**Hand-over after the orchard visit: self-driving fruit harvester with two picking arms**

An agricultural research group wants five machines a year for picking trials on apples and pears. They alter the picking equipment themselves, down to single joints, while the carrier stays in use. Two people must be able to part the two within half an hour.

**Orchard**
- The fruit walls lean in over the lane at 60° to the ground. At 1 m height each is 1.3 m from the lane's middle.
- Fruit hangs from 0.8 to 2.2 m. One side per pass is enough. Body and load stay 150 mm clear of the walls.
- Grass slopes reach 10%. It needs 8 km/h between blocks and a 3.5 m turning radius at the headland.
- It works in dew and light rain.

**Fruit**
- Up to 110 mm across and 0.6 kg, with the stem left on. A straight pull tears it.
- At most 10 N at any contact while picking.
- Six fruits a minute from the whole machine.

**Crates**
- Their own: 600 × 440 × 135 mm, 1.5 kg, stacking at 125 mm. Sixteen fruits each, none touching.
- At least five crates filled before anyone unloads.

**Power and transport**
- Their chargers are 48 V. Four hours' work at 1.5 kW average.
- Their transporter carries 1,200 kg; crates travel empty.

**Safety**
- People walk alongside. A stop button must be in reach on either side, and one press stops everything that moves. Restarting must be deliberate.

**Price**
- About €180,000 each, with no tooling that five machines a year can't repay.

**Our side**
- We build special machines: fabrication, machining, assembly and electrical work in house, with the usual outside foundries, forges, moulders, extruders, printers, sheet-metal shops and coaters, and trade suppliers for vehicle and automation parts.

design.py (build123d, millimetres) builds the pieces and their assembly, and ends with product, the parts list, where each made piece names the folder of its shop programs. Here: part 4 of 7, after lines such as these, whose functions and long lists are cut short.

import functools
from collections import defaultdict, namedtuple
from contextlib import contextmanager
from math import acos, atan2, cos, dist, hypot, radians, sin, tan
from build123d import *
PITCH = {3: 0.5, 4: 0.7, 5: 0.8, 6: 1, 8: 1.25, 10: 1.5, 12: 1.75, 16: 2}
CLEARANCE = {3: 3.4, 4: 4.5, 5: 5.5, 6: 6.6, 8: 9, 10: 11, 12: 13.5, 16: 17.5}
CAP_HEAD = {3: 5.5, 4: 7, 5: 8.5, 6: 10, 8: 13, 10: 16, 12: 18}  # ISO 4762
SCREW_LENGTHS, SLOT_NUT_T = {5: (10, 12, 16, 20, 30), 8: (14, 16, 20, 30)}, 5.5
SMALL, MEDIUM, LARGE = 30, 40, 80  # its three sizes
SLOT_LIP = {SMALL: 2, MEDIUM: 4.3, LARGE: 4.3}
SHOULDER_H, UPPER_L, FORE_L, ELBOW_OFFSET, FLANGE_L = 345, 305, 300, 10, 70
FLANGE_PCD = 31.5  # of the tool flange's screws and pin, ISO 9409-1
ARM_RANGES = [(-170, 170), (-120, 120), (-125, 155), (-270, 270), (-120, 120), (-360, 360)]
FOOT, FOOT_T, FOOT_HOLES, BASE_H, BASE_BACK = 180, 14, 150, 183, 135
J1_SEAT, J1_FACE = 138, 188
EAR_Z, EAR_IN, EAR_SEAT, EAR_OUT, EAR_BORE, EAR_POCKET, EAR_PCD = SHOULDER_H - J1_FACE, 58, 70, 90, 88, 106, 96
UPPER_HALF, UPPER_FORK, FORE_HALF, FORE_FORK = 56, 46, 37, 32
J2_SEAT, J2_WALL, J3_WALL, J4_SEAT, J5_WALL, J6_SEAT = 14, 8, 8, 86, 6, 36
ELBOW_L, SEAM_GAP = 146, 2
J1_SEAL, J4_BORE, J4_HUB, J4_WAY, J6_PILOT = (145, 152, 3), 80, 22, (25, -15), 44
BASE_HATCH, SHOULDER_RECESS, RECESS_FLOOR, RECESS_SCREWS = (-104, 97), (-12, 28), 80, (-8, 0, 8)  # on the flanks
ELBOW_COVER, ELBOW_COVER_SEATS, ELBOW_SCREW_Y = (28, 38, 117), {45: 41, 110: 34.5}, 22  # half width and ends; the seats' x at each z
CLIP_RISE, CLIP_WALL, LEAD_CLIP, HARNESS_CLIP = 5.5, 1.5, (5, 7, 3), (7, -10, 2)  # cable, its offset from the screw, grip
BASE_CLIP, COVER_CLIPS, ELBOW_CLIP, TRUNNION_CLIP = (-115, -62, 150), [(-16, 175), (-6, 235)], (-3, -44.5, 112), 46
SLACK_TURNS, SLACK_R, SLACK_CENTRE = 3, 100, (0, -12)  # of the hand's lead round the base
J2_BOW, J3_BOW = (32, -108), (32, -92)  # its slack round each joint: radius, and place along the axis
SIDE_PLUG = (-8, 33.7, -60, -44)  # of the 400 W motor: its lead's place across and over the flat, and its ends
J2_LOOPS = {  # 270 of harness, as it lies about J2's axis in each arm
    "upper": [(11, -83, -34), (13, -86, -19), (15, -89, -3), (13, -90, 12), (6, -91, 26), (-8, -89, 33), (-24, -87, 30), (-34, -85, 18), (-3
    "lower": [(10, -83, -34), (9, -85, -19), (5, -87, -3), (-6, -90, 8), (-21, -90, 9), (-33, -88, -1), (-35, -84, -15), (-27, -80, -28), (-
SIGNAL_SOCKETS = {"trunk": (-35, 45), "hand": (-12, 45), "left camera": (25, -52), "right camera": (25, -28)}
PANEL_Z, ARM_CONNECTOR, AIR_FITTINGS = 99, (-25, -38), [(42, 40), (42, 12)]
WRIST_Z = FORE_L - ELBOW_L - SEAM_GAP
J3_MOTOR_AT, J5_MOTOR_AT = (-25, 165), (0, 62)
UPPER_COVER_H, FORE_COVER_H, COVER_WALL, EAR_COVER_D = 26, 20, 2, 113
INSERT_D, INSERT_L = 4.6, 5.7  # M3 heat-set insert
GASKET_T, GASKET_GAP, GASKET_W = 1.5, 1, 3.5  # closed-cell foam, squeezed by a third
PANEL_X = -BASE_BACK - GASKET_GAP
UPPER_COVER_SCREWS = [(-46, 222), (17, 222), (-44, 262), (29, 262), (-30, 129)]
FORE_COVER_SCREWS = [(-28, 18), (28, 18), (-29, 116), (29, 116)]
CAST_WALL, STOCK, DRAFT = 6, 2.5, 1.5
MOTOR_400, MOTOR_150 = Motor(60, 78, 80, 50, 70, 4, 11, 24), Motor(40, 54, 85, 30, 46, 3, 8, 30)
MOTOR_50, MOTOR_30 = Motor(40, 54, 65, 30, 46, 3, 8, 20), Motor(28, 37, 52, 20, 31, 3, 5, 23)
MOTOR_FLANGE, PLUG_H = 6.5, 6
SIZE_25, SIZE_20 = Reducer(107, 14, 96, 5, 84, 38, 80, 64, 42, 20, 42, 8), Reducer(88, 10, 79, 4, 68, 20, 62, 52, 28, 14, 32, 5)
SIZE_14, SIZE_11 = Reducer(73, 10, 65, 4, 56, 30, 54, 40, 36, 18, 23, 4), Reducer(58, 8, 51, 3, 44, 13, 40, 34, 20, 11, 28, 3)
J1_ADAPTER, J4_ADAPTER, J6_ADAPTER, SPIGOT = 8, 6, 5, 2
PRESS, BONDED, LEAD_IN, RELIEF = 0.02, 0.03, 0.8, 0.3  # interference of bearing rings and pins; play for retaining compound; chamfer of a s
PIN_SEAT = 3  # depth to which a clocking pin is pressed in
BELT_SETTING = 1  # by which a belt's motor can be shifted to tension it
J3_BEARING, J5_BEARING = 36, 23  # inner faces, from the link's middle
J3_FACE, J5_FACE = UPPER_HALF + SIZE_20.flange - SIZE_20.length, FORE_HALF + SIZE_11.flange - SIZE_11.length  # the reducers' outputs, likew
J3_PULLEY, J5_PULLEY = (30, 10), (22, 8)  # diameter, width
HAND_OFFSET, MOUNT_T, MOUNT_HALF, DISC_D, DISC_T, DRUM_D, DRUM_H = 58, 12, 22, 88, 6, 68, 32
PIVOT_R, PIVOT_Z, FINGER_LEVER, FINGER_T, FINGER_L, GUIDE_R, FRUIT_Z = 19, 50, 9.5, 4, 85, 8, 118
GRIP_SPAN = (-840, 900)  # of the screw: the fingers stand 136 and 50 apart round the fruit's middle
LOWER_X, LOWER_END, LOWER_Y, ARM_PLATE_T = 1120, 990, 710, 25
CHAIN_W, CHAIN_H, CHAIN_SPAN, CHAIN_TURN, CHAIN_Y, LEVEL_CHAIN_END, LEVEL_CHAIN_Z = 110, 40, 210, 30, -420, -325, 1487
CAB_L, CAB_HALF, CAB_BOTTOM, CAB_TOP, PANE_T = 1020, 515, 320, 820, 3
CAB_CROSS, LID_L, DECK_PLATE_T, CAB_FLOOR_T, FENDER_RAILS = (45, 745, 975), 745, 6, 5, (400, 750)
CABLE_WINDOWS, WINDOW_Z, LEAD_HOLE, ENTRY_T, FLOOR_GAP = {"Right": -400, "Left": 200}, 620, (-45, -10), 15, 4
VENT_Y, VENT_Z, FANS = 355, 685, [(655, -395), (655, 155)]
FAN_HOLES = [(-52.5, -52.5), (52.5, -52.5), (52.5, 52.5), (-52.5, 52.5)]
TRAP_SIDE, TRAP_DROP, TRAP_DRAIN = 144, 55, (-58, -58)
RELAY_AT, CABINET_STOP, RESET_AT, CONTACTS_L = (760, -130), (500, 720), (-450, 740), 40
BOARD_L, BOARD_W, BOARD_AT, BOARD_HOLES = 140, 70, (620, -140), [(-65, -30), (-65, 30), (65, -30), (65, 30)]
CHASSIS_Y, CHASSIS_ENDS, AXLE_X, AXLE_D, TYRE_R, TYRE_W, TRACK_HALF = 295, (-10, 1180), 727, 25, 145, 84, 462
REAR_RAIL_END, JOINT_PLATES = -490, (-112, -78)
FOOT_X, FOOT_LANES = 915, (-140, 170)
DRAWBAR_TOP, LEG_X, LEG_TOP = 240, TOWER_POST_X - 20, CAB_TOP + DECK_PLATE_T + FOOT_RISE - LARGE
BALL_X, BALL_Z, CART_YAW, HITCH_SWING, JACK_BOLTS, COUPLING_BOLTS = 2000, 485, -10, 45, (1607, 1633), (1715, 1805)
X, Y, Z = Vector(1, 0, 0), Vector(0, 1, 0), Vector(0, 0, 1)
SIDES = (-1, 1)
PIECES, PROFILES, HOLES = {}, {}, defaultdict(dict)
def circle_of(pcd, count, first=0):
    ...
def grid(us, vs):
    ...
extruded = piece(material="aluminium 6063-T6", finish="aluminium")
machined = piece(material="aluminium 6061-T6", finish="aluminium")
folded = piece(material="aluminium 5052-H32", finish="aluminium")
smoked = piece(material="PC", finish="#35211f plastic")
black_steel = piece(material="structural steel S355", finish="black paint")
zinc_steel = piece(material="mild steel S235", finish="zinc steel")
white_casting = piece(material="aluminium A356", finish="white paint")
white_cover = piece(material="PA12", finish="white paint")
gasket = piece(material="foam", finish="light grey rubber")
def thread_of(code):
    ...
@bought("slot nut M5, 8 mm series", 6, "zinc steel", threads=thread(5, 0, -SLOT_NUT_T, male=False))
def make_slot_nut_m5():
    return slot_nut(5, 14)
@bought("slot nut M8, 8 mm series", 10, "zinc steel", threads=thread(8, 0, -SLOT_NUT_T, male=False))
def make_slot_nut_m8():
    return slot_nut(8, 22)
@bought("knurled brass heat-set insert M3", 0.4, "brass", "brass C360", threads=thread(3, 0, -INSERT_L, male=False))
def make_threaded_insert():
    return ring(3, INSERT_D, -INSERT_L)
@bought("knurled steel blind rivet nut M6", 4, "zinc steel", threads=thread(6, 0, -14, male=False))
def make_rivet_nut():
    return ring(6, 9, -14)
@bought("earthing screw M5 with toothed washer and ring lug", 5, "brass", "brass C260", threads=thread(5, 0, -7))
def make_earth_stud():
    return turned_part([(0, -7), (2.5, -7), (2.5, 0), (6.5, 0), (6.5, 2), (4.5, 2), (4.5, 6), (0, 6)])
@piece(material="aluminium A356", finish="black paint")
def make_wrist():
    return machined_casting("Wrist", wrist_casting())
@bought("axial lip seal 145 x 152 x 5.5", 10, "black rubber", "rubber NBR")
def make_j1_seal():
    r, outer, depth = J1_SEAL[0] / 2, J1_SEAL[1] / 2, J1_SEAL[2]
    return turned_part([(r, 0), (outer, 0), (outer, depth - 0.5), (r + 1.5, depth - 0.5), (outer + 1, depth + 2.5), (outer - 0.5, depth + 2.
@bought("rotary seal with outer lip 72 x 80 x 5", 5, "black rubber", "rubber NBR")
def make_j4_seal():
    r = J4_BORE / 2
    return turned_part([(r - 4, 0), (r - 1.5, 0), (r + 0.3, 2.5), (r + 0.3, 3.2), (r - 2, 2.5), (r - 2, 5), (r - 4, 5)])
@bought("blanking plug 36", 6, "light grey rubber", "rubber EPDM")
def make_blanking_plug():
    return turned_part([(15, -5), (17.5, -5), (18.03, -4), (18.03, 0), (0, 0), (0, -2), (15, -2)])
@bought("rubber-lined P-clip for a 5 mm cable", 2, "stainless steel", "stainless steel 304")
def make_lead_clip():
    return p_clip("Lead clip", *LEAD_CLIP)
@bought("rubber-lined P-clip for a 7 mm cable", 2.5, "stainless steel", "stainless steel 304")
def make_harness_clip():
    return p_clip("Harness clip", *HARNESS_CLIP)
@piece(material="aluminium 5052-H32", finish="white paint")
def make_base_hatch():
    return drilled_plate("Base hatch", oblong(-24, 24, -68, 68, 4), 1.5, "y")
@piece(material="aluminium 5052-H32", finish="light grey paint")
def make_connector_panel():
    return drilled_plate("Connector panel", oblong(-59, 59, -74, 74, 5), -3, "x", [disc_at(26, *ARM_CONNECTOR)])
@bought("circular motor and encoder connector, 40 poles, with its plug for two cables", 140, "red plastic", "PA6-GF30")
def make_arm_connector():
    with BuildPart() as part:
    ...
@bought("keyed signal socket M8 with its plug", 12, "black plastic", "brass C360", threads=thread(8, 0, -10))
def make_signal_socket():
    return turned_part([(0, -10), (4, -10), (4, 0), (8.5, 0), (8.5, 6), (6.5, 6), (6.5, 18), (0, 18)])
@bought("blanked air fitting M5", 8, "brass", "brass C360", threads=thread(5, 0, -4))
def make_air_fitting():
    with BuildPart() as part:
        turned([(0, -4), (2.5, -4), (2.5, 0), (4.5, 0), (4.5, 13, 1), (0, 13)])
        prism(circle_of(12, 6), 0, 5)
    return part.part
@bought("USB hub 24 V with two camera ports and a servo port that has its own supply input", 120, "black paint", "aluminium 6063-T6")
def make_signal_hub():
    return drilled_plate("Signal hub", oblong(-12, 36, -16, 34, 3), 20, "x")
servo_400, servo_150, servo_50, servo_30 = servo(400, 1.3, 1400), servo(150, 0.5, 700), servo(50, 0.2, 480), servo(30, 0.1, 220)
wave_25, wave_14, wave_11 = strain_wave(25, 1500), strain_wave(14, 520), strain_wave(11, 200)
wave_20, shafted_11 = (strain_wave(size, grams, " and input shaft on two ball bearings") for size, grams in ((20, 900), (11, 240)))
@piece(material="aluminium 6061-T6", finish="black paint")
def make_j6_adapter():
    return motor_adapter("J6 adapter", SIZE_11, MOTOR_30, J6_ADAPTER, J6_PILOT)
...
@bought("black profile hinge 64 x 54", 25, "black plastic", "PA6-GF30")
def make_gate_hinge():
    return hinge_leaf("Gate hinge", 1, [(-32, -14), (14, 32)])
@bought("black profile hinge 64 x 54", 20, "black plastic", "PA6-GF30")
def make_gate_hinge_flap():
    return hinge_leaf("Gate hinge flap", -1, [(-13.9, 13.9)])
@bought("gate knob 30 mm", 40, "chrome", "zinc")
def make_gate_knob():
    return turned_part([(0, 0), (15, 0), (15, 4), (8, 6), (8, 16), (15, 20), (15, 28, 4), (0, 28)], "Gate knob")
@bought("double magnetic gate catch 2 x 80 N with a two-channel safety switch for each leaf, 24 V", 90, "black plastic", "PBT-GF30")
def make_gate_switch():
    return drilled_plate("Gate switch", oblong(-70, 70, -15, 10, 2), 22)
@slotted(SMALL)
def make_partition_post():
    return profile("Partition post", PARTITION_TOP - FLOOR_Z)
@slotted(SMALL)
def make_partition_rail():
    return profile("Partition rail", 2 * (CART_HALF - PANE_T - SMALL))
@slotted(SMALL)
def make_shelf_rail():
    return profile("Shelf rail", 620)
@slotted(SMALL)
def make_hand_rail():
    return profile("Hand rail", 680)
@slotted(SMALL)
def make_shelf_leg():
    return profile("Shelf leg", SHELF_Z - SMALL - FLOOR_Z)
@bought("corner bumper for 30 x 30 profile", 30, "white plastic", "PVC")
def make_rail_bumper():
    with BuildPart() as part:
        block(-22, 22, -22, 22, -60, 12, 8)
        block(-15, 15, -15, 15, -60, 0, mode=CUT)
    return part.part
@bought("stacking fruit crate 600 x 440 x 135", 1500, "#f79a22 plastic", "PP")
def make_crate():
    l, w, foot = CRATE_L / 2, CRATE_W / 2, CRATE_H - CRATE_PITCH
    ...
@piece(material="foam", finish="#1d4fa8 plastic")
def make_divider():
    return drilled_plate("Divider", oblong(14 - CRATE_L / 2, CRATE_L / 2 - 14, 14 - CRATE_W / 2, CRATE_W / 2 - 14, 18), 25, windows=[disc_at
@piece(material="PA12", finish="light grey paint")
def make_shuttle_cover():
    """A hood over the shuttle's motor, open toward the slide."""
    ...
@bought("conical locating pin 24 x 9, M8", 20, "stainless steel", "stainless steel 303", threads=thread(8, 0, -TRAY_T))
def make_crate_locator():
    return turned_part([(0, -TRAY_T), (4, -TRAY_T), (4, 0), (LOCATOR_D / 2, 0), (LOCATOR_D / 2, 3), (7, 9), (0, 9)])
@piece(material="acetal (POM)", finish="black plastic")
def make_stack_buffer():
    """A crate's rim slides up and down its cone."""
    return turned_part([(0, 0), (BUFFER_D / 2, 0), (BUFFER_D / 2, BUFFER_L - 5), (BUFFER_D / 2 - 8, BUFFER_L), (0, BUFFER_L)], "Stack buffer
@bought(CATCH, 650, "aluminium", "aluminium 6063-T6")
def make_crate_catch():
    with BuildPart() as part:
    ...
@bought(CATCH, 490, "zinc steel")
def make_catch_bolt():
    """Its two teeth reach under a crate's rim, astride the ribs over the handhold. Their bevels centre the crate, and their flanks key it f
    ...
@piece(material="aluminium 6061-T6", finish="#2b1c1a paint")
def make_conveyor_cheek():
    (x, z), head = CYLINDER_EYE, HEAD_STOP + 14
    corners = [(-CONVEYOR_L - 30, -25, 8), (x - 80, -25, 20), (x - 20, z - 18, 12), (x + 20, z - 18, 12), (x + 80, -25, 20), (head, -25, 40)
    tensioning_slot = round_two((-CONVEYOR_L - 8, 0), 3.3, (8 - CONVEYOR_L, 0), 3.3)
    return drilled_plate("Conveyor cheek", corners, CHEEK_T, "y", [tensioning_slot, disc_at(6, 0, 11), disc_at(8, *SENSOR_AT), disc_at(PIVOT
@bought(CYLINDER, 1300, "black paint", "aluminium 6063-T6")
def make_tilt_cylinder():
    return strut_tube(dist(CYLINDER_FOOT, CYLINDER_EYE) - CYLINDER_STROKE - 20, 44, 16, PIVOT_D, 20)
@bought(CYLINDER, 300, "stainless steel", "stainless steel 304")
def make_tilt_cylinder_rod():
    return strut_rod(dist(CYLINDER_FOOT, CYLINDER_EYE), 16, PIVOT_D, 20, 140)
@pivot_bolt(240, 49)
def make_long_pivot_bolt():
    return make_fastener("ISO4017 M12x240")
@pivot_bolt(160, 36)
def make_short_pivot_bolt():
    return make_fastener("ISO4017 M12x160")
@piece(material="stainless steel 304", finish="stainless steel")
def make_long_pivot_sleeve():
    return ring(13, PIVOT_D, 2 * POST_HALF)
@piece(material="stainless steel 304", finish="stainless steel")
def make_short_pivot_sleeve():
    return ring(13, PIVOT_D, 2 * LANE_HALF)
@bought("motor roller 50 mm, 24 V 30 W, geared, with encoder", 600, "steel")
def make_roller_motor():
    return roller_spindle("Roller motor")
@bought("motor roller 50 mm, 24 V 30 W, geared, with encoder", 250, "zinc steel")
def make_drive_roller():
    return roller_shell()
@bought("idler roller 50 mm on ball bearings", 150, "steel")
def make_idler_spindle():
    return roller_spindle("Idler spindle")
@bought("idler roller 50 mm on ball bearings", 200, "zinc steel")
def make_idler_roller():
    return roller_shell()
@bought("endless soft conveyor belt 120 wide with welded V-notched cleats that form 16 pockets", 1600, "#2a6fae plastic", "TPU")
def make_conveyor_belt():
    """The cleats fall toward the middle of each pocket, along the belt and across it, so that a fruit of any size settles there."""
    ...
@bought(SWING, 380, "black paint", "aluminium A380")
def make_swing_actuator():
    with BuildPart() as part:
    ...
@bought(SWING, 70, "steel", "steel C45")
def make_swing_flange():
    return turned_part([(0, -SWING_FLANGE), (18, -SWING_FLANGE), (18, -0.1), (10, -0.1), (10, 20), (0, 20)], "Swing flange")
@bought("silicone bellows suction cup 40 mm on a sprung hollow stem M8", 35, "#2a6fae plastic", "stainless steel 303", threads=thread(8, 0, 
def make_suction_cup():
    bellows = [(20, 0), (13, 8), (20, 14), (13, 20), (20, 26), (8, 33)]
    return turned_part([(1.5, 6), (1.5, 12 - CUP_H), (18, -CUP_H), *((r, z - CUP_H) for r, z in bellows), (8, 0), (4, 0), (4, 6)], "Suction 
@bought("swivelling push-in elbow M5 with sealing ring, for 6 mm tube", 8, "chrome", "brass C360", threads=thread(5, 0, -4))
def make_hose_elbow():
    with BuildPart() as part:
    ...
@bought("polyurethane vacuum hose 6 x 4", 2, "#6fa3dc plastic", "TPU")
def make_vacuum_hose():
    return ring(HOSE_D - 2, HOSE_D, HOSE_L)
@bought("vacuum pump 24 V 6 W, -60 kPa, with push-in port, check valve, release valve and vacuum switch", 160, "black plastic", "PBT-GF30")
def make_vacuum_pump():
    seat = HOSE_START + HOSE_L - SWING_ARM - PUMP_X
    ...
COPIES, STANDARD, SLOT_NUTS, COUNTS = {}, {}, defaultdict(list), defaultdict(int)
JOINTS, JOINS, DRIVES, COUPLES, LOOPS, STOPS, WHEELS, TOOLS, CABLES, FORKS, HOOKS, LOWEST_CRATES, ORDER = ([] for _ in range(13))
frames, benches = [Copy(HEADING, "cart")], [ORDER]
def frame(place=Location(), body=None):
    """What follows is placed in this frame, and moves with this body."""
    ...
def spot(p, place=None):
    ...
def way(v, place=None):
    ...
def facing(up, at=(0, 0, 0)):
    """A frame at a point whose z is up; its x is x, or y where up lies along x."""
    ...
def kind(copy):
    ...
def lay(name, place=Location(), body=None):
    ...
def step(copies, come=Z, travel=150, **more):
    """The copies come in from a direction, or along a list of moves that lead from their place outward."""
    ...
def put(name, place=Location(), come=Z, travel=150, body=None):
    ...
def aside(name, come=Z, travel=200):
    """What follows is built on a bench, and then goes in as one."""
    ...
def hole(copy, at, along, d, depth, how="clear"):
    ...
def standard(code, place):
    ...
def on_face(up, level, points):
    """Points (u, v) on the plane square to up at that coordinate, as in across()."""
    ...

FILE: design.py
def screws(code, up, level, points, grip, through, into=None, sink=0, slot=None, come=None, room=0):
    """Screws whose heads look toward up and bear at level, sink below the face. They pass grip of the copies in through,
    then go into the thread of a copy, into slot nuts in its groove (which runs along slot), into a list of rivet nuts, or into nuts.
    Those that touch plastics are locked by a nylon patch, the others by medium thread lock."""
    code = code if " " in code else "ISO4762 " + code
    (d, length), heads, nuts = thread_of(code), [], []
    for p in on_face(up, level, points):
        heads.append(standard(code, facing(up, p)))
        for copy in through:
            play = room or 2 * (PIECES[kind(copy)].get("material") == "PC" and d > 3)  # panes have room to grow
            hole(copy, p, -up, d + play if play else CLEARANCE[d], grip)
        if sink:
            hole(through[0], p + up * sink, -up, CAP_HEAD[d] + (0.5 if d == 3 else 1), sink, "sink")
        if slot is not None:
            SLOT_NUTS[into].append(lay(f"Slot nut m{d}", Plane(p - up * (grip + SLOT_LIP[PROFILES[kind(into)]]), slot, up).location, COPIES[into].body))
        elif isinstance(into, str):
            hole(into, p - up * grip, -up, d, length - grip + 2 * PITCH[d], "tap")
        elif not into:
            nuts.append(standard(f"ISO4032 M{d}", facing(-up, p - up * grip)))
    step(heads, come or up, length + sink + 5)
    if nuts:
        step(nuts, -up, length - grip + 2)
    return heads


def rivet_nuts(up, level, points, tube):
    """Rivet nuts, set flush in a tube's wall."""
    nuts = []
    for p in on_face(up, level, points):
        nuts.append(lay("Rivet nut", facing(up, p)))
        hole(tube, p, -up, 9, 5)
        JOINS.append([nuts[-1], tube, "crimp"])
    step(nuts, up, 20)
    return nuts


def dowel(code, up, at, fast, loose=(), play=0.1, travel=30):
    """A pin standing on at, pressed into one copy and passing others."""
    (d, length), pin = thread_of(code), standard(code, facing(up, at))
    hole(fast, Vector(at) + up * length, -up, d - PRESS, length, "ream")
    for copy in loose:
        hole(copy, Vector(at), up, d + play, length + 1, "ream")
    step([pin], up, travel)
    JOINS.append([pin, fast, "press"])
    return pin


def joint(name, axis=Z, at=(0, 0, 0), span=None, how="hinge", on=None, **more):
    """A joint on the present body; the body that it moves has the same name."""
    JOINTS.append({"name": name, "type": how, "on": on or frames[-1].body, "moves": name, "at": spot(at), "axis": way(axis), **({"range": list(span)} if span else {}), **more})
    return name


def strut(name, foot, head, axis, far, span=None):
    """The joints of a telescopic strut from a pin on the present body to one on far. Returns its frame (z along it, y along the pins) and its two bodies."""
    along = (Vector(head) - Vector(foot)).normalized()
    tube = joint(name + " tube", axis, foot)
    plunger = joint(name, along, (Vector(foot) + Vector(head)) / 2, span, "slide", on=tube)
    LOOPS.append({"between": [plunger, far], "at": spot(head), "axis": way(axis)})
    return Plane(foot, axis.cross(along), along).location, tube, plunger


def drive(name, by, rated, peak, speed, brake=True, **more):
    DRIVES.append({"joint": name, "by": list(by), "rated": rated, "peak": peak, "speed": speed, "brake": brake, **more})


def cable(d, *runs, finish="black rubber"):
    """A cable through runs of (frame, points ...); at each point it heads from the one before to the one after."""
    points = [(run[0].body, spot(p, run[0].place)) for run in runs for p in run[1:]]
    legs = [(b[1] - a[1]).normalized() for a, b in zip(points, points[1:])]
    CABLES.append({"d": d, "finish": finish, "through": [[body, p, (a + b).normalized()] for (body, p), a, b in zip(points, legs[:1] + legs, legs + legs[-1:])]})


# ======================================================================== Layout of an arm
MOTORS = {400: MOTOR_400, 150: MOTOR_150, 50: MOTOR_50, 30: MOTOR_30}
REDUCERS = {25: SIZE_25, 20: SIZE_20, 14: SIZE_14, 11: SIZE_11, "11s": SIZE_11}
ARM_RATINGS = [(67, 157, 300), (67, 157, 280), (36, 82, 300), (7.8, 28, 360), (5, 11, 325), (5, 11, 360)]  # N m, N m, degrees a second


def fit_motor(watts, wall, t, rotor, room=0, sink=0):
    """A motor with its face on z = 0, screwed to a wall t thick."""
    m = MOTORS[watts]
    pair = [lay(f"Motor {watts}"), lay(f"Rotor {watts}", body=joint(rotor))]
    step(pair, -Z)
    if m is MOTOR_400:
        screws("M4x14", -Z, -MOTOR_FLANGE, circle_of(m.pcd, 4, 45), MOTOR_FLANGE, [pair[0]], wall)
    else:
        screws(f"M{m.screw}x{2 * round((t + 1.6 * m.screw) / 2)}", Z, t, circle_of(m.pcd, 2, 45), t, [wall], pair[0], sink, room=room)
    return pair


def gear_up(axis, number, motor, wave, flex):
    COUPLES.append({"follows": COPIES[wave].body, "drive": axis, "ratio": -100, "between": [wave, flex], "unit": True})
    drive(axis, motor, *ARM_RATINGS[number - 1])


def lay_reducer(size, output, rotor):
    return [lay(f"Circular spline {size}"), lay(f"Flexspline {size}", *output), lay(f"Wave generator {size}", body=rotor)]


def fix_generator(wave, rotor, g, m, t):
    """The shaft's flat drives the wave generator. A screw in the shaft's end holds it, or retaining compound where the shaft is too thin for one."""
    if m is MOTOR_30:
        JOINS.append([wave, rotor, "glue"])
    else:
        with frame(body=COPIES[rotor].body):
            screws("M3x10", Z, g.cup - 1, [(0, 0)], g.cup - 1 - m.reach + t, [wave], rotor)


@contextmanager
def on_copy(copy):
    """What follows is placed in a copy's own frame, and moves with it."""
    with frame(frames[-1].place.inverse() * COPIES[copy].place, COPIES[copy].body):
        yield


def clocking_pin(link, g, place=Location(), up=-Z):
    """A dowel between two of an output's screws, in the face at z = 0 of place. It is pressed in while the link lies alone on the anvil."""
    with frame(place):
        return dowel("ISO2338 3x6", up, Vector(circle_of(g.out - 8, 1, 45 if g is SIZE_11 else 30)[0]) - up * PIN_SEAT, link, travel=10)


def clock(mate, pin):
    """The hole that the pin slides into."""
    with on_copy(pin):
        hole(mate, (0, 0, PIN_SEAT), Z, 3.05, 3.5, "ream")


def inline_drive(axis, number, angle, link, watts, size, t, code):
    """Motor, adapter and reducer go into a link as one module, onto the seat at z = 0."""
    g = REDUCERS[size]
    with aside("drive module"):
        adapter = put(f"J{number} adapter")
        motor = fit_motor(watts, adapter, t, axis + " rotor", sink=SPIGOT)
        with frame(Pos(0, 0, t)):
            spline, flex, wave = unit = lay_reducer(size, (Rot(0, 0, angle), axis), axis + " rotor")
            step(unit)
            fix_generator(wave, motor[1], g, MOTORS[watts], t)
    screws(code, Z, t + g.flange, circle_of(g.pcd, 6), t + g.flange, [spline, adapter], link)
    gear_up(axis, number, motor, wave, flex)
    return flex


def fit_bearing(number, place, come, housing, inner_body):
    rings = [lay(f"Bearing {number} outer", place), lay(f"Bearing {number} inner", place, inner_body)]
    step(rings, come, 40)
    JOINS.append([rings[0], housing, "press"])
    return rings[1]


def fit_pulley(name, size, shaft, shaft_d, z, come):
    with frame(Pos(0, 0, z), COPIES[shaft].body):
        wheel = put(name, come=come, travel=20)
        hole(wheel, (size[0] / 2, 0, size[1] / 2), -X, 3, size[0] / 2 - 0.4 * shaft_d, "tap")
        step([standard("ISO4026 M3x6", facing(X, (0.4 * shaft_d + 6, 0, size[1] / 2)))], X, 20)
    return wheel


def belt_joint(axis, number, angle, fork, inner, pin, bearing, half, z, motor, motor_at, size, pulley_size, shaft_d, codes, wall):
    """Reducer in one ear of a fork, trunnion in the other, and the belt from the motor that lies crosswise in the fork's link."""
    g = REDUCERS[size]
    back = half + g.flange
    with frame(facing(-Y, (0, back, z))):
        with aside("reducer", -Z, 50):
            spline, flex, generator = unit = lay_reducer(size, (Rot(0, 0, -angle), axis), joint(axis + " input", -Z, (0, 0, 2)))
            step(unit + [lay(f"Input bearing {size}", Pos(0, 0, level)) for level in (0, g.cup)])
            clock(flex, pin)
        screws(codes[0], -Z, 0, circle_of(g.pcd, 6, 30 if g is SIZE_11 else 25), g.flange, [spline], fork)
        with frame(Rot(0, 0, -angle), axis):
            screws(codes[1], Z, g.length + wall, circle_of(g.out_pcd, 4 if g is SIZE_11 else 6), wall, [inner], flex)
        driven = fit_pulley(f"J{number} pulley", pulley_size, generator, shaft_d, -1 - pulley_size[1], -Z)
    with frame(facing(Y, (motor_at[0], back, motor_at[1]))):
        driver = fit_pulley(f"J{number} pulley", pulley_size, motor[1], shaft_d, 1, Z)
    loop = lay(f"J{number} belt", Pos(0, back + 1 + pulley_size[1] / 2, z))
    step([loop], in_place="wound")  # an endless belt, slipped on while the motor is slack
    with frame(facing(Y, (0, -half, z))):
        stub = put(f"J{number} trunnion", come=-Z, travel=40)
        screws("ISO7380 M3x8", -Z, -4, circle_of(codes[2], 3, 90), 4, [stub], fork)
    JOINS.append([bearing, stub, "glue"])
    gear_up(axis, number, motor, generator, flex)
    COUPLES.append({"follows": axis + " rotor", "drive": axis + " input", "between": [driver, driven], "belt": loop})


def fit_clip(name, place, into, code="M3x8"):
    """A cable clip with its screw. Returns the run of its cable."""
    _, offset, grip = LEAD_CLIP if name == "Lead clip" else HARNESS_CLIP
    with frame(place) as at_clip:
        if PIECES[kind(into)]["material"] == "PA12":
            hole(into, (0, 0, 0), -Z, INSERT_D, INSERT_L + 1.3)
            JOINS.append([insert := put("Threaded insert", travel=20), into, "press"])
            into = [insert]
        screws("ISO7380 " + code, Z, grip, [(0, 0)], grip, [put(name, travel=20)], into)
    return at_clip, *((u, offset, CLIP_RISE) for u in (-3, 3))


def fit_covers(names, link, half, height, points):
    """Returns the cover on the harness's side."""
    for side, (name, turn) in zip((1, -1), names):
        JOINS.append([put(kind(link) + " gasket", Pos(0, side * half - GASKET_T * (side < 0), 0), Y * side, 40), link, "glue"])
        cover = put(name, Pos(0, side * half, 0) * Rot(0, 0, turn), Y * side, 40)
        screws("M3x20" if height > 20 else "M3x16", Y * side, side * (half + (14 if height > 20 else 11.5)), points, 14 if height > 20 else 11.5, [cover], link, sink=12)
    return cover


def close_elbow(elbow):
    """The cover over the hole through which the harness is guided."""
    hole(elbow, (45, 0, 58), -X, 16, 20)
    cover = put("Elbow cover", come=X, travel=20)
    for z, x in ELBOW_COVER_SEATS.items():
        points = grid((-ELBOW_SCREW_Y, ELBOW_SCREW_Y), [z])
        for p in points:
            hole(elbow, (x + 3, *p), -X, 9, 3, "sink")
        screws("ISO7380 M3x8", X, x + 3, points, 3, [cover], elbow, sink=2)


def lay_hand(name, flange):
    mount = put("Hand mount", travel=30)
    hole(mount, (FLANGE_PCD / 2, 0, 0), Z, 5.1, MOUNT_T)
    screws("M5x16", Z, 10.5, circle_of(FLANGE_PCD, 4, 45), 10.5, [mount], flange, sink=MOUNT_T - 10.5)
    with frame(Pos(0, 0, HAND_OFFSET) * Rot(0, -90, 0)) as hand:
        clutch = []
        twist = joint(name + " twist", at=(0, 0, 15), holds_by=clutch)
        grip = joint(name + " grip", at=(0, 0, -15), span=GRIP_SPAN)
        lift = joint(name + " grip nut", at=(0, 0, PIVOT_Z), how="slide", on=twist)
        with aside("hand", travel=90):
            with frame(body=twist):
                carrier = put("Finger carrier")
                clutch.append(put("Clutch ring", Pos(0, 0, 30), -Z, 40))
            clutch.append(put("Clutch spring", Pos(0, 0, 28), -Z, 40))
            disc = put("Hand disc", Pos(0, 0, MOUNT_HALF), -Z, 40)
            rings = [lay("Freewheel bearing outer", Pos(0, 0, 8)), lay("Freewheel bearing inner", Pos(0, 0, 8), twist)]
            step(rings, -Z, 30)
            JOINS.append([rings[1], carrier, "press"])
            JOINS.append([put("Circlip", Pos(0, 0, 6.8), -Z, 10, twist), carrier, "snap"])
            nut = put("Grip nut", Pos(0, 0, PIVOT_Z), travel=30, body=lift)
            with frame(body=twist):
                dowel("ISO2338 3x28", Z, (-GUIDE_R, 0, 30), carrier, [nut])
            spindle = put("Grip screw", come=-Z, travel=70, body=grip)
            for k in range(3):
                with frame(Rot(0, 0, 120 * k) * Pos(PIVOT_R, 0, PIVOT_Z), twist):
                    finger = joint(f"{name} finger {k + 1}", Y)
                    with aside("finger", X, 30):
                        core, pad = put("Finger core", body=finger), put("Finger pad", travel=60, body=finger)
                    JOINS.append([pad, core, "overmould"])
                    dowel("ISO2338 3x14", Y, (0, -7, 0), carrier, [core], travel=16)
                    LOOPS.append({"between": [lift, finger], "type": "slot", "along": way(X), "at": spot((-FINGER_LEVER, 0, 0)), "axis": way(Y)})
            drum = put("Hand drum", Pos(0, 0, MOUNT_HALF), -Z, 40)
            JOINS.append([rings[0], drum, "press"])
            screws("M3x12", Z, MOUNT_HALF + DISC_T, circle_of(58, 3, 60), DISC_T, [disc], drum)
            with frame(Pos(0, 0, MOUNT_HALF - DRUM_H)):
                motor = [lay("Small servo"), lay("Small servo shaft", body=grip)]
                step(motor, -Z, 30)
                screws("ISO7380 M3x8", -Z, -3, circle_of(54, 2), 3, [motor[0]], drum)
        screws("M4x14", Z, MOUNT_HALF + DISC_T, grid([MOUNT_T / 2 - HAND_OFFSET], (-20, 20)), DISC_T, [disc], mount)
        COUPLES.append({"follows": lift, "drive": grip, "ratio": -PITCH[8] / 360, "between": [nut, spindle]})  # true while the carrier stands
        drive(grip, motor, 0.6, 1.5, 1800, False)
        TOOLS.append({"on": carrier, "at": spot((0, 0, FRUIT_Z)), "payload_kg": 0.6})  # the heaviest fruit
        return hand, fit_clip("Lead clip", Plane((MOUNT_T / 2 - HAND_OFFSET, -20, -MOUNT_HALF), Y, -Z).location, mount)


def close_base(base):
    """The J1 seal, the connector panel with the hub behind it, and the hatch in the base's flank."""
    JOINS.append([put("J1 seal", Pos(0, 0, BASE_H - J1_SEAL[2]), travel=20), base, "glue"])
    with frame(Pos(PANEL_X, 0, PANEL_Z)):
        seal = put("Panel gasket", Pos(GASKET_GAP, 0, 0), -X, 20)
        JOINS.append([seal, base, "glue"])
        with aside("panel", -X, 40):
            panel = put("Connector panel")
            socket = put("Arm connector", facing(-X, (-3, *ARM_CONNECTOR)), -X, 25)
            screws("ISO7380 M3x6", -X, -6, [(ARM_CONNECTOR[0] + u, ARM_CONNECTOR[1] + u) for u in (-15, 15)], 3, [socket], panel)
            for title, d, how, points in (("Signal socket", 8.5, "clear", SIGNAL_SOCKETS.values()), ("Air fitting", 5, "tap", AIR_FITTINGS)):
                step([lay(title, facing(-X, (-3, *p))) for p in points], -X, 20)
                for p in points:
                    hole(panel, (-3, *p), X, d, 4, how)
            step([standard("ISO4032 M8", facing(X, (0, *p))) for p in SIGNAL_SOCKETS.values()], X, 20)
            screws("ISO7380 M3x8", -X, -3, [(-5, -8), (28, 26)], 3, [panel], put("Signal hub", come=X, travel=20))
        screws("M4x14", -X, -3, grid((-53, 53), (-68, 68)), 3 + GASKET_GAP, [panel, seal], base)
    with frame(Pos(BASE_HATCH[0], 62, BASE_HATCH[1])):  # the hatch, like the shoulder's lid, is bedded in sealant
        hole(base, (0, 0, -25), -Y, 25, 9)
        screws("ISO7380 M3x6", Y, 1.5, grid((-18, 18), (-62, 0, 62)), 1.5, [put("Base hatch", come=Y, travel=20)], base)


def lay_arm(name, pose, plate):
    """An arm with its foot on z = 0 of the present frame. Returns the frame of its base."""
    j1, j2, j3, j4, j5, j6 = (f"{name} J{k + 1}" for k in range(6))
    span = [(low - angle, high - angle) for (low, high), angle in zip(ARM_RANGES, pose)]
    at_base = frames[-1]
    pins = [(0, side * (FOOT / 2 - 10), -8) for side in SIDES]
    for p in pins:
        dowel("ISO2338 6x16", Z, p, plate)
    base = put("Arm base", travel=40)
    for x, y, _ in pins:
        hole(base, (x, y, 0), Z, 6.1, 9, "ream")
    for p in circle_of(SIZE_25.pcd, 6, 30):
        hole(base, (*p, J1_SEAT + STOCK), -Z, CLEARANCE[5], 20)  # for the studs that hold it on the mill
    screws("M10x30", Z, FOOT_T, grid(*[(-FOOT_HOLES / 2, FOOT_HOLES / 2)] * 2), FOOT_T, [base], plate, sink=STOCK)
    with frame(Pos(0, 0, J1_SEAT)):
        joint(j1, at=(0, 0, 40), span=span[0])
        output = inline_drive(j1, 1, pose[0], base, 400, 25, J1_ADAPTER, "M5x30")
    close_base(base)
    clips = {"base": fit_clip("Lead clip", facing(-Y, BASE_CLIP), base)}
    with frame(Pos(0, 0, J1_FACE) * Rot(0, 0, pose[0]), j1) as at_shoulder:
        with aside("shoulder", Z, 40):
            shoulder = put("Shoulder")
            clock(output, clocking_pin(shoulder, SIZE_25))
        clips["shoulder"] = fit_clip("Lead clip", facing(-Y, (SHOULDER_RECESS[0], -RECESS_FLOOR, SHOULDER_RECESS[1])), shoulder)
        for side, spare in ((-1, RECESS_SCREWS[::2]), (1, RECESS_SCREWS)):  # they blank the other tapped holes
            screws("ISO7380 M3x6", Y * side, side * RECESS_FLOOR, [(SHOULDER_RECESS[0] + u, SHOULDER_RECESS[1]) for u in spare], 0, [], shoulder)
        screws("M8x20", Z, 10, circle_of(SIZE_25.out_pcd, 6), 10, [shoulder], output)
        hole(shoulder, (0, -63, -3), Z, 14, 17)  # harness way
        lid = put("Shoulder lid", Pos(0, 0, 34), X)
        screws("ISO7380 M3x8", Z, 36, circle_of(76, 2, 90), 2, [lid], shoulder)
        with frame(Pos(0, 0, EAR_Z) * Rot(0, pose[1], 0), joint(j2, Y, (0, 0, EAR_Z), span[1])) as at_upper:
            with aside("upper link", Z, 160):
                upper = put("Upper link")
                inner = fit_bearing(6817, facing(Y, (0, -UPPER_HALF, 0)), -Y, upper, j1)
                with frame(facing(Y, (0, J2_SEAT, 0))):
                    spline, flex, wave = unit = lay_reducer(25, (Rot(0, 0, -pose[1]), j1), j2 + " rotor")
                    step(unit)
                    screws("M5x20", Z, SIZE_25.flange, circle_of(SIZE_25.pcd, 6), SIZE_25.flange, [spline], upper)
            with frame(facing(Y, (0, J2_SEAT - J2_WALL, 0))):
                motor = fit_motor(400, upper, J2_WALL, j2 + " rotor")
            with on_copy(spline):
                fix_generator(wave, motor[1], SIZE_25, MOTOR_400, J2_WALL)
            gear_up(j2, 2, motor, wave, flex)
        for side, part, count in ((1, "J2 hub", 8), (-1, "J2 trunnion", 4)):
            with frame(facing(-Y * side, (0, side * EAR_SEAT, EAR_Z))):
                if side > 0:
                    with aside("hub", -Z, 60):
                        stub = put(part)
                        with on_copy(flex):
                            clock(flex, clocking_pin(stub, SIZE_25, Pos(0, 0, SIZE_25.length)))
                else:
                    stub = put(part, come=-Z, travel=60)
                screws("M4x14", -Z, -6, circle_of(EAR_PCD, count, 22.5), 6, [stub], shoulder)
                if side > 0:
                    screws("M8x20", -Z, 4, circle_of(SIZE_25.out_pcd, 6), 10, [stub], flex, sink=10)
                else:
                    clips["trunnion"] = fit_clip("Harness clip", Plane((0, TRUNNION_CLIP, -6), -Y, -Z).location, stub, "M3x6")
                JOINS.append([put("Shoulder gasket", facing(-Z, (0, 0, EAR_SEAT - EAR_OUT)), -Z, 20), shoulder, "glue"])
                cover = put("Shoulder cover", facing(-Z, (0, 0, -6)), -Z, 30)
                screws("M3x20", -Z, -20.5, circle_of(EAR_PCD - 2, 4, 45), 14.5, [cover], stub, sink=6)
        JOINS.append([inner, stub, "glue"])
        with frame(Pos(0, 0, EAR_Z) * Rot(0, pose[1], 0), j2):
            with frame(facing(Y, (J3_MOTOR_AT[0], UPPER_HALF - J3_WALL, J3_MOTOR_AT[1]))):
                motor = fit_motor(150, upper, J3_WALL, j3 + " rotor", BELT_SETTING)
            to_elbow = Pos(0, 0, UPPER_L) * Rot(0, pose[2], 0)
            with frame(to_elbow, joint(j3, Y, (0, 0, UPPER_L), span[2])) as at_elbow, aside("elbow", Z, 130):
                elbow = put("Elbow")
                pin = clocking_pin(elbow, SIZE_20, facing(-Y, (0, J3_FACE, 0)))
                inner = fit_bearing(6810, facing(-Y, (0, -J3_BEARING, 0)), -Y, elbow, j2)
                close_elbow(elbow)
            belt_joint(j3, 3, pose[2], upper, elbow, pin, inner, UPPER_HALF, UPPER_L, motor, J3_MOTOR_AT, 20, J3_PULLEY, MOTOR_150.shaft, ("M4x18", "M5x16", 64), 8)
            with on_copy(elbow):
                hole(elbow, Vector(ELBOW_CLIP) - Y * 2, Y, 9, 2, "sink")
                clips["elbow"] = fit_clip("Lead clip", Plane(ELBOW_CLIP, Z, -Y).location, elbow)
            with frame(to_elbow * Pos(-ELBOW_OFFSET, 0, J4_SEAT), j3):
                joint(j4, at=(0, 0, 30), span=span[3])
                output = inline_drive(j4, 4, pose[3], elbow, 50, 14, J4_ADAPTER, "M4x25")
                with frame(Pos(0, 0, ELBOW_L + SEAM_GAP - J4_SEAT) * Rot(0, 0, pose[3]), j4) as at_forearm:
                    at_wrist, (at_hand, clips["hand"]) = lay_forearm(name, pose, span, output)
            cover = fit_covers([("Belt cover", 0), ("Harness cover", 0)], upper, UPPER_HALF, UPPER_COVER_H, UPPER_COVER_SCREWS)
            clips["upper link"] = [fit_clip("Lead clip", Plane((x, -UPPER_HALF - UPPER_COVER_H, z), Z, -Y).location, cover) for x, z in COVER_CLIPS]
    arm_cables(at_base, at_shoulder, at_upper, at_elbow, at_forearm, at_wrist, at_hand, pose, clips, J2_LOOPS[name])
    return at_base


def lay_forearm(name, pose, span, output):
    j4, j5, j6 = (f"{name} J{k}" for k in (4, 5, 6))
    with aside("hub", Z, 40):
        hub = put("J4 hub")
        clock(output, clocking_pin(hub, SIZE_14, Pos(0, 0, SPIGOT - J4_HUB)))
        pin = clocking_pin(hub, SIZE_14, Pos(0, 0, SPIGOT), Z)
        JOINS.append([put("J4 seal", Pos(0, 0, -6.5), -Z, 30), hub, "glue"])
    forearm = put("Forearm", travel=30)
    clock(forearm, pin)
    screws("M4x40", Z, 10, circle_of(SIZE_14.out_pcd, 6), 8 + J4_HUB, [forearm, hub], output)
    hole(forearm, (0, 0, 10 + STOCK), -Z, 32, STOCK, "sink")
    hole(forearm, (*J4_WAY, 0), Z, 10, 15)  # harness way
    hole(hub, (*J4_WAY, 0), -Z, 10, 7)
    with frame(facing(Y, (J5_MOTOR_AT[0], FORE_HALF - J5_WALL, J5_MOTOR_AT[1]))):
        motor = fit_motor(30, forearm, J5_WALL, j5 + " rotor", BELT_SETTING)
    JOINS.append([put("Blanking plug", Pos(0, 0, 99), travel=20), forearm, "press"])
    to_wrist = Pos(0, 0, WRIST_Z) * Rot(0, pose[4], 0)
    with frame(to_wrist, joint(j5, Y, (0, 0, WRIST_Z), span[4])) as at_wrist, aside("wrist", Z, 100):
        wrist = put("Wrist")
        pin = clocking_pin(wrist, SIZE_11, facing(-Y, (0, J5_FACE, 0)))
        inner = fit_bearing(6807, facing(-Y, (0, -J5_BEARING, 0)), -Y, wrist, j4)
    belt_joint(j5, 5, pose[4], forearm, wrist, pin, inner, FORE_HALF, WRIST_Z, motor, J5_MOTOR_AT, "11s", J5_PULLEY, MOTOR_30.shaft, ("M3x12", "M3x10", 49), 5)
    fit_covers([("Forearm cover", 0), ("Forearm cover", 180)], forearm, FORE_HALF, FORE_COVER_H, FORE_COVER_SCREWS)
    with frame(to_wrist * Pos(0, 0, J6_SEAT), j5):
        joint(j6, at=(0, 0, 15), span=span[5])
        output = inline_drive(j6, 6, pose[5], wrist, 30, 11, J6_ADAPTER, "M3x20")
        with frame(Pos(0, 0, FLANGE_L - J6_SEAT) * Rot(0, 0, pose[5]), j6):
            with aside("tool flange", Z, 20):
                flange = put("Tool flange")
                dowel("ISO2338 5x12", Z, (FLANGE_PCD / 2, 0, -6), flange)
            screws("M3x10", Z, -4, circle_of(SIZE_11.out_pcd, 4)[1:], 5, [flange], output, sink=4)
            return at_wrist, lay_hand(name, flange)


def rolling_loop(centre, start, turn, end, low, high):
    """A harness laid round a joint: out at (radius, z) low, through a half turn at the angle turn, and back at high. The half turn rolls as the joint moves."""
    at = lambda angle, r, z: (centre + r * cos(radians(angle)), r * sin(radians(angle)), z)
    middle, half = (Vector(low) + Vector(high)) / 2, (Vector(high) - Vector(low)) / 2
    bend = [at(turn + half.length * sin(radians(a)) / radians(middle.X), *tuple(middle - half * cos(radians(a)))[:2]) for a in (60, 120)]
    return [*(at(a, *low) for a in range(turn, start, -40)[::-1]), *bend, *(at(a, *high) for a in range(turn, end, -40))]


def slack_bow(angle, r, y):
    """A lead laid round the outer side of a joint that is bent by this angle, in the frame of the link that it moves."""
    side = 1 if angle > 0 else -1
    return [spot((-side * r, y, 0), Rot(0, k * (angle / 4 + side * 20) - angle / 2, 0)) for k in (-1, 0, 1)]


def arm_cables(base, shoulder, upper, elbow, forearm, wrist, hand, pose, clips, j2_loop):
    """The harness runs from the base's connector to the plug of each motor. Its ETFE cores are 1 mm thick: three phases and a brake core for each motor,
    and one earth, one brake return and a four-core encoder bus for all. So 26 cores (7 mm) cross J1, 18 (6 mm) cross J3, and 14 (5 mm) cross J4.
    The plug housings are clipped over the crimped contacts once the harness is threaded."""
    plug = Vector(PANEL_X + 11.1, ARM_CONNECTOR[0], PANEL_Z + ARM_CONNECTOR[1])
    u, v, start, end = SIDE_PLUG
    face = J2_SEAT - J2_WALL
    cable(5, (base, plug, (-90, -24, 54), (-45, -28, 48), (-22, -v, 52), (u, -v, 70), (u, -v, J1_SEAT + start - 0.1)))
    # Between the trunnion's clip and the motor's plug it lies as a clock spring, whose radius stays over 21 through J2's range
    cable(7, (base, plug, (-101, -24, 85), (-100, -10, 133), (-84, 5, 154), (-69, -2, 154), *rolling_loop(0, 200, 370, 320, (67, 146), (47, 180)), (20, -55, 170), (3, -63, 176), (0, -63, 186)),
          (shoulder, (0, -63, 12), (0, -69, 30), (4, -72, 60), (10, -79, 92)), clips["trunnion"], (shoulder, *(Vector(p) + Z * EAR_Z for p in j2_loop)), (upper, (u, face + start - 4, v), (u, face + start - 0.1, v)))
    cable(6.5, (upper, (u, face + end + 0.1, v), *((u, face + end + 1 + 21 * sin(radians(a)), v + 21 - 21 * cos(radians(a))) for a in (5, 33, 62, 90)), (-10, -21, 80), (-20, -38, 125), (-25, -41, 158.9)))
    cable(6, (upper, (-25, -43.1, 165), (-23, -63, 178), (-14, -68, 225), (-4, -68, 285)), (elbow, (0, -48, 0), (-6, -20, -2), (-10, -2, 6), (-10, 0, 14.9)))
    cable(5, (elbow, (-20.1, 0, 17.5), (-27, -8, 16), (-28, -22, 18), (-34, -26, 34), (-38, -24, 52), (-44, -24, 76), (-44, -24, 96), (-38, -25, 108), *rolling_loop(-ELBOW_OFFSET, 250, 505, 340, (37, 109), (26, 138)), (15, -15, 142)),
          (forearm, (*J4_WAY, 2), (*J4_WAY, 16), (26, -12, 60), (20, -7, 84), (8, -5, 87), (0, -5, 80.6)))
    cable(4, (forearm, (0, -13.1, 78.5), (0, -28, 77), (0, -43, 80), (0, -47, 105), (0, -47, 140)), (wrist, (0, -32, 0), (0, -18.6, 0)))
    for y, z in SIGNAL_SOCKETS.values():  # to the hub
        port = Vector(PANEL_X + 20.1, 0.4 * y + 14 + 8 * (z < -40), PANEL_Z + 9 + 15 * (1 if z > 0 else -1))
        cable(3, (base, (PANEL_X + 7.1, y, PANEL_Z + z), (PANEL_X + 20, y, PANEL_Z + z), (Vector(PANEL_X + 38, y, PANEL_Z + z) + port) / 2, port))
    # The hand's lead runs outside from clip to clip. Its loose turns round the base wind in and out with J1, and its bows at J2 and J3 stay slack with the arm stretched.
    # From the elbow on it is a coiled cord that stretches threefold as the wrist turns; it is drawn by its middle line
    y, z = SIGNAL_SOCKETS["hand"]
    slack_turns = [(SLACK_CENTRE[0] + SLACK_R * cos(radians(a)), SLACK_CENTRE[1] + SLACK_R * sin(radians(a)), 168 + 5.2 * a / 360 - 20 * cos(radians(a))) for a in range(-90, 360 * SLACK_TURNS - 170, 30)]
    round_wrist = spot((70, -20, 0), Pos(0, 0, WRIST_Z) * Rot(0, pose[4] / 2, 0))
    cable(5, (base, (PANEL_X - 21.1, y, PANEL_Z + z), (PANEL_X - 36, y - 3, 148), (PANEL_X - 48, -36, 158), (PANEL_X - 30, -62, 158), (PANEL_X - 4, -67.5, 157.5)), clips["base"],
          (base, (-90, -72, 158), (-48, -97, 162), *slack_turns), (shoulder, (-82, -56, 24), (-45, -83, 34)), clips["shoulder"], (shoulder, (12, -90, 44), (16, -98, 72)),
          (upper, *slack_bow(pose[1], *J2_BOW), (-28, -96, 110)), *clips["upper link"], (elbow, *slack_bow(pose[2], *J3_BOW), (-20, -66, 72)), clips["elbow"], (forearm, (8, -64, -6), (38, -62, 28), (56, -35, 80), round_wrist),
          (wrist, (62, -48, 45)), (hand, (-54, -52, -36), (-46, -38, -28)), clips["hand"], (hand, (-45, 0, -31), (-43, 16, -48), (-36, 16, -70), (-19, 8, -79), (-4, 1, -69), (0, 0, -56), (0, 0, -52.1)))


# ======================================================================== Layout of the trailer
def member(name, start, along, come=Z, travel=150, spin=0):
    """A length of profile or tube, from start."""
    return put(name, facing(along, start) * Rot(0, 0, spin), come, travel)


def end_screws(size, up, face, points, through, into=None, slot=None):
    """Sunk screws through a profile whose outer face lies at face, into another one's core holes or slot nuts."""
    grip = {SMALL: 20.5, MEDIUM: 25, LARGE: 65}[size]
    length = {SMALL: 35, MEDIUM: 40, LARGE: 80}[size] - 5 * (slot is not None)
    screws(f"M8x{length}", up, face - sum(up) * (size - grip), points, grip, [through], into, size - grip, slot)


def fix(plate, up, face, t, *rows, code="ISO7380 M5"):
    """Screws through a plate that lies on a face, long enough for their slot nuts; each row is (profile, points)."""
    d = int(code[-1])
    for rail, points in rows:
        along = way(Z, frames[-1].place.inverse() * COPIES[rail].place)
        length = next(l for l in SCREW_LENGTHS[d] if l >= t + SLOT_LIP[PROFILES[kind(rail)]] + min(0.9 * d, SLOT_NUT_T))
        screws(f"{code}x{length}", up, face + sum(up) * t, points, t, [plate], rail, slot=along)


def weld(first, *others):
    JOINS.extend([first, other, "weld"] for other in others)  # MAG fillet welds
    return first


def unit(come, travel, *parts):
    """The parts of one bought unit, each (name, place[, body]), put in together."""
    laid = [lay(*part) for part in parts]
    step(laid, come, travel)
    return laid


def stand_unit(name, length, width, at, floor, nuts=False, travel=600):
    """A unit on the cabinet's tapped floor, or with nuts on the cart's thin one."""
    case, ears = put(name, Pos(at), travel=travel), [(at[0] + side * (length / 2 + 8), at[1] + side * width / 4) for side in SIDES]
    if nuts:
        screws("ISO7380 M5x12", Z, at[2] + 2, ears, 5, [case, floor])
    else:
        screws("ISO7380 M5x10", Z, at[2] + 2, ears, 2, [case], floor)


def lay_slide(name, title, s, at, span, rating, **more):
    """A slide along x with its carriage at that x. Returns its body and its carriage."""
    moving, turning = joint(name, X, (at, 0, s.h / 2), span, "slide", **more), joint(name + " screw", X, (10, 0, s.h / 2))
    body, carriage, screw, motor = unit(Z, 100, (title + " slide",), (title + " carriage", Pos(at, 0, 0), moving), (title + " ball screw", Pos(0, 0, s.h / 2), turning), (title + " motor", Pos(0, 0, s.h / 2)))
    COUPLES.append({"follows": turning, "drive": moving, "ratio": -360 / s.lead, "between": [screw, carriage], "unit": True})
    drive(moving, [motor, screw], *rating)
    return body, carriage


def lay_hinge(title, place, body):
    with frame(place):
        return unit(Z, 30, (title + " hinge",), (title + " hinge flap", Location(), body))


def lay_button(name, up, at, pane):
    """A push button in a pane, clamped by the ring nut that carries its contacts."""
    with frame(facing(up, at)):
        hole(pane, (0, 0, 0), -Z, 22.5, PANE_T)
        put(name, travel=20)
        put("Contact block", Pos(0, 0, -PANE_T), -Z, 20)

def lay_chassis():
    mid, outer, inner = CAB_BOTTOM - LARGE / 2, CHASSIS_Y + LARGE / 2, CHASSIS_Y - LARGE / 2
    stations = (130, 600, 980)
    members = [member("Cross member", (x, -inner, mid), Y) for x in stations]
    rails = [member("Chassis rail", (CHASSIS_ENDS[0], side * CHASSIS_Y, mid), X, Y * side, spin=90 + 90 * side) for side in SIDES]
    for side, rail in zip(SIDES, rails):
        for x, cross in zip(stations, members):
            end_screws(LARGE, Y * side, side * outer, [(x - 20, mid - 20 * side), (x + 20, mid + 20 * side)], rail, cross)
        plate = put("Axle plate", Pos(AXLE_X, side * (outer + 4) - 4, TYRE_R), Y * side)
        fix(plate, Y * side, side * outer, 8, (rail, [(AXLE_X - 60, mid - 20), (AXLE_X + 60, mid - 20), (AXLE_X, mid + 20)]), code="M8")
    end = TRACK_HALF + 35.2
    axle = member("Trailer axle", (AXLE_X, -end, TYRE_R), Y, Y, 1100)
    for side, name in zip(SIDES, ("right trailer wheel", "left trailer wheel")):
        with frame(facing(Y * side, (AXLE_X, 0, TYRE_R))):
            put("Axle spacer", Pos(0, 0, outer + 8), travel=170)
            wheel = joint(name, Z * side, (0, 0, TRACK_HALF))
            WHEELS.append([wheel, unit(Z, 100, ("Trailer tyre", Pos(0, 0, TRACK_HALF), wheel), ("Trailer rim", Pos(0, 0, TRACK_HALF), wheel))[0]])
            put("Axle washer", Pos(0, 0, end), travel=20)
            screws("ISO4017 M12x20", Z, end + 3, [(0, 0)], 3, [], axle)
    with aside("drawbar", X, 700):
        bar = member("Drawbar", (560, 0, DRAWBAR_TOP - 30), X)
        leg, seat = member("Tower leg", (LEG_X, 0, DRAWBAR_TOP), Z), put("Tower leg plate", Pos(LEG_X, 0, LEG_TOP - 8))
        weld(leg, bar, seat)
        for z in (DRAWBAR_TOP + 12, LEG_TOP - 20):
            hole(leg, (LEG_X - 30, 0, z), X, 9, 4)  # drain and vent
        neck = put("Drawbar neck", Pos(1400, 0, DRAWBAR_TOP) * Rot(0, 35, 0) * Rot(0, 0, -90))
        head = member("Drawbar head", (1510, 0, BALL_Z - 10), X)
        weld(neck, bar, head)
        step([lay("Drawbar sleeve", facing(Y, (x, -26.9, BALL_Z - 10))) for x in JACK_BOLTS + COUPLING_BOLTS], X, 300)
    for x, cross in zip(stations[1:], members[1:]):
        screws("M8x14", -Z, DRAWBAR_TOP - 4, grid((x - 20, x + 20), [0]), 4, [bar], cross, 56, Y)
    jack = unit(-Y, 100, ("Jockey jack", Pos(1810, -110, 315)), *((name, facing(Y, (1810, -110, 315))) for name in ("Jockey tyre", "Jockey rim")))[0]
    screws("ISO4017 M10x80", Y, 30, grid(JACK_BOLTS, [BALL_Z - 10]), 60, [head], jack)
    rear = member("Rear rail", (CHASSIS_ENDS[0] - 20, REAR_RAIL_END, mid + 20), Y, -X)
    for side, rail in zip(SIDES, rails):
        end_screws(MEDIUM, -X, CHASSIS_ENDS[0] - MEDIUM, [(side * (CHASSIS_Y + 20), mid + 20)], rear, rail)
    for y, ring_y in ((REAR_RAIL_END, -265), (-40, 150)):
        tube = member("Rear outrigger tube", (CHASSIS_ENDS[0] - MEDIUM - 27.5, y, mid + 20), Y, -X)
        screws("M8x14", -X, CHASSIS_ENDS[0] - MEDIUM - 3, grid((y + 50, y + 205), [mid + 20]), 3, [tube], rear, 52, Y)
        eye = put("Lashing ring", Pos(CHASSIS_ENDS[0] - 20, ring_y, CAB_BOTTOM) * Rot(0, 0, 35))
        screws("M8x40", Z, CAB_BOTTOM + 30, [(CHASSIS_ENDS[0] - 20, ring_y)], 30, [eye], rear, slot=Y)
    for y in JOINT_PLATES:
        fix(put("Joint plate", Plane((CHASSIS_ENDS[0] - MEDIUM, y, mid + 20), -Z, -X).location, -X), -X, CHASSIS_ENDS[0] - MEDIUM, 5, (rear, [(y, mid + 20)]), code="M8")
    with frame(facing(-Y, (CHASSIS_ENDS[0] - 20, REAR_RAIL_END, mid + 20))):
        screws("M8x20", Z, 5, [(0, 0)], 5, [put("Joint plate")], rear)
    x, z = CHASSIS_ENDS[1] - 50, CAB_BOTTOM - LARGE
    tube = member("Front outrigger tube", (x, -575, z - 20), Y, -Z)
    screws("M8x14", -Z, z - 4, [(x - 25, -CHASSIS_Y - 20), (x + 25, -CHASSIS_Y + 20)], 4, [tube], rails[0], 36, X)
    castor = unit(-X, 50, ("Outrigger castor", Pos(x - 50, -538, z - 20)), ("Castor wheel", facing(Y, (x - 122, -538, z - 40))))[0]
    screws("ISO7380 M4x8", -X, x - 53, grid((-565, -511), [z - 20]), 3, [castor], tube)
    return rails, head, seat


def lay_cabinet(chassis):
    y, low, high, inner = CAB_HALF - SMALL / 2, CAB_BOTTOM + SMALL / 2, CAB_TOP - SMALL / 2, CAB_HALF - SMALL
    rear, front = SMALL / 2, CAB_L - SMALL / 2

    def ladder(z, cross_name, names, spin=0):
        crosses = [member(cross_name, (x, -inner, z), Y) for x in CAB_CROSS]
        sides = [member(name, (0, side * y, z), X, Y * side, spin=spin) for side, name in zip(SIDES, names)]
        for side, rail in zip(SIDES, sides):
            for x, cross in zip(CAB_CROSS, crosses):
                end_screws(SMALL, Y * side, side * CAB_HALF, [(x, z)], rail, cross)
        return crosses, sides

    with aside("cabinet frame"):
        bottoms, sills = ladder(low, "Floor cross rail", ("Long rail a", "Long rail b"))
        posts = {(x, side): member("Fender post" if (x, side) == (front, 1) else "Cabinet post", (x, side * y, CAB_BOTTOM + SMALL), Z) for x, side in grid((rear, front), SIDES)}
        for (x, side), post in posts.items():
            end_screws(SMALL, -Z, CAB_BOTTOM, [(x, side * y)], sills[side > 0], post)
        fenders = {z: member("Fender rail", (front, CAB_HALF, z), Y, Y) for z in FENDER_RAILS}
        outer = member("Fender post", (front, LOWER_END - SMALL / 2, CAB_BOTTOM + SMALL), Z, Y, spin=180)
        for z, rail in fenders.items():
            end_screws(SMALL, -Y, inner, [(front, z)], posts[front, 1], rail)
            end_screws(SMALL, Y, LOWER_END, [(front, z)], outer, rail)
    for x, cross in zip(CAB_CROSS[::2], bottoms[::2]):
        for side, rail in zip(SIDES, chassis):
            end_screws(SMALL, Z, CAB_BOTTOM + SMALL, [(x, side * (CHASSIS_Y + 20))], cross, rail, X)
    z = CAB_BOTTOM + SMALL
    with aside("cabinet floor", Z, 500), frame(Pos(CAB_L / 2, 0, z)):
        floor = put("Cabinet floor")
        JOINS.append([put("Floor seal", travel=20), floor, "glue"])
    fix(floor, Z, z, CAB_FLOOR_T, *((cross, grid([x], (-440, 440))) for x, cross in zip(CAB_CROSS[::2], bottoms[::2])))
    for name, length, width, x, v in [("Arm controller", 357, 320, 280, -230), ("Arm controller", 357, 320, 280, 230), ("Vision computer", 300, 200, 740, 340), ("Slide driver", 240, 150, 760, 80), ("Power supply", 200, 110, 780, -340), ("Safety relay", 70, 115, *RELAY_AT)]:
        stand_unit(name, length, width, (x, v, z + CAB_FLOOR_T), floor)
    put("Earth stud", Pos(930, -430, z + CAB_FLOOR_T), travel=20)
    hole(floor, (930, -430, z + CAB_FLOOR_T), -Z, 5, 8, "tap")
    put("Earth stud", facing(Y, (front, -inner, 450)), Y, 20)
    SLOT_NUTS[posts[front, -1]].append(lay("Slot nut m5", Plane((front, -inner - SLOT_LIP[SMALL], 450), Z, Y).location))
    with frame(Pos(*BOARD_AT, z + CAB_FLOOR_T)):
        step([lay("Board spacer", Pos(p)) for p in BOARD_HOLES], Z, 500)
        screws("M3x16", Z, 9.6, BOARD_HOLES, 9.6, [put("Stop board", Pos(0, 0, 8), travel=500)], floor)
    with aside("cabinet top"):
        tops, eaves = ladder(high, "Top cross rail", ("Long rail b", "Long rail a"), 180)
        ridge = member("Ridge rail", (CAB_CROSS[0] + SMALL / 2, 0, high), X)
        for side, x, cross in zip(SIDES, CAB_CROSS, tops):
            screws("ISO7380 M8x45", X * side, x + side * SMALL / 2, [(0, high)], SMALL, [cross], ridge)
    for (x, side), post in posts.items():
        end_screws(SMALL, Z, CAB_TOP, [(x, side * y)], eaves[side > 0], post)
    lay_door(sills[0], eaves[0], floor)
    for name, x, up, face in (("Rear pane", rear, -X, 0), ("Front pane", front, X, CAB_L)):
        with aside(name.lower(), up, CONTACTS_L + 20 if face else 5):
            pane = put(name, Pos(face - PANE_T * (face == 0), 0, CAB_BOTTOM))
            if face:
                lay_button("Reset button", X, (face + PANE_T, *RESET_AT), pane)
            for side, (title, window) in zip(SIDES, CABLE_WINDOWS.items()):
                if face:
                    with frame(Pos(face + PANE_T, window, WINDOW_Z)):
                        screws("ISO7380 M5x12", -X, -PANE_T, grid((-56, 56), (-41, 41)), PANE_T, [pane], put(title + " gland plate", come=X, travel=20))
                else:
                    with frame(facing(-X, (-PANE_T, side * VENT_Y, VENT_Z))):
                        screws("M3x12", -Z, -PANE_T, circle_of(161, 4, 45), PANE_T, [pane], put("Vent", travel=40))
        fix(pane, up, face, PANE_T, *((posts[x, side], grid([side * y], (low + 35, high - 30))) for side in SIDES))
    with aside("left pane", Y, 150):
        pane = put("Left pane", Pos(0, CAB_HALF, CAB_BOTTOM))
        lay_button("Panel stop", Y, (CABINET_STOP[0], CAB_HALF + PANE_T, CABINET_STOP[1]), pane)
    fix(pane, Y, CAB_HALF, PANE_T, (sills[1], grid((100, 900), [low])), (eaves[1], grid((100, 900), [high])))
    with aside("lid"):
        lid = put("Cabinet lid", Pos(0, 0, CAB_TOP))
        for p in FANS:
            with frame(Pos(*p, CAB_TOP)):
                fan, guard = put("Fan", come=-Z), put("Fan guard", Pos(0, 0, PANE_T))
                screws("M4x18", Z, PANE_T + 6, FAN_HOLES[::2], PANE_T + 6, [guard, lid], fan)
                screws("M4x14", -Z, -29, FAN_HOLES[1::2], 4, [put("Rain trap", Pos(0, 0, -25), -Z)], fan, TRAP_DROP - 4)
                hole(floor, (*TRAP_DRAIN, z + CAB_FLOOR_T - CAB_TOP), -Z, 12, CAB_FLOOR_T)  # the drain hose fills it
        with frame(Pos(610, 290, CAB_TOP + PANE_T)):
            display = unit(Z, 50, ("Display",), ("Display screen", Pos(0, -62, 0)))[0]
            JOINS.append([display, lid, "glue"])  # on acrylic foam tape, which leaves the roof whole
    fix(lid, Z, CAB_TOP, PANE_T, *((rail, grid((90, 690), [side * y])) for side, rail in zip(SIDES, eaves)))
    with aside("tower deck"):
        deck, feet = put("Tower deck plate", Pos(LID_L - 12, 0, CAB_TOP)), []
        for v in (*FOOT_LANES, CHAIN_Y):
            feet.append(put("Incline foot", Pos(FOOT_X, v, CAB_TOP + DECK_PLATE_T)))
            screws("M8x20", Z, CAB_TOP + DECK_PLATE_T + 5, grid([FOOT_X - 28], (v - 40, v + 40)), 5 + DECK_PLATE_T, [feet[-1], deck])
    fix(deck, Z, CAB_TOP, DECK_PLATE_T, *((rail, grid((790, 870, 950), [side * y])) for side, rail in zip(SIDES, eaves)), *((cross, grid([x], (-225, -40, 70))) for x, cross in zip(CAB_CROSS[1:], tops[1:])), code="M8")
    JOINS.append([put("Roof seal", Pos(LID_L - 12, -CAB_HALF, CAB_TOP), travel=20), deck, "glue"])  # panes and deck are bedded in sealant
    return deck, tops, feet, outer
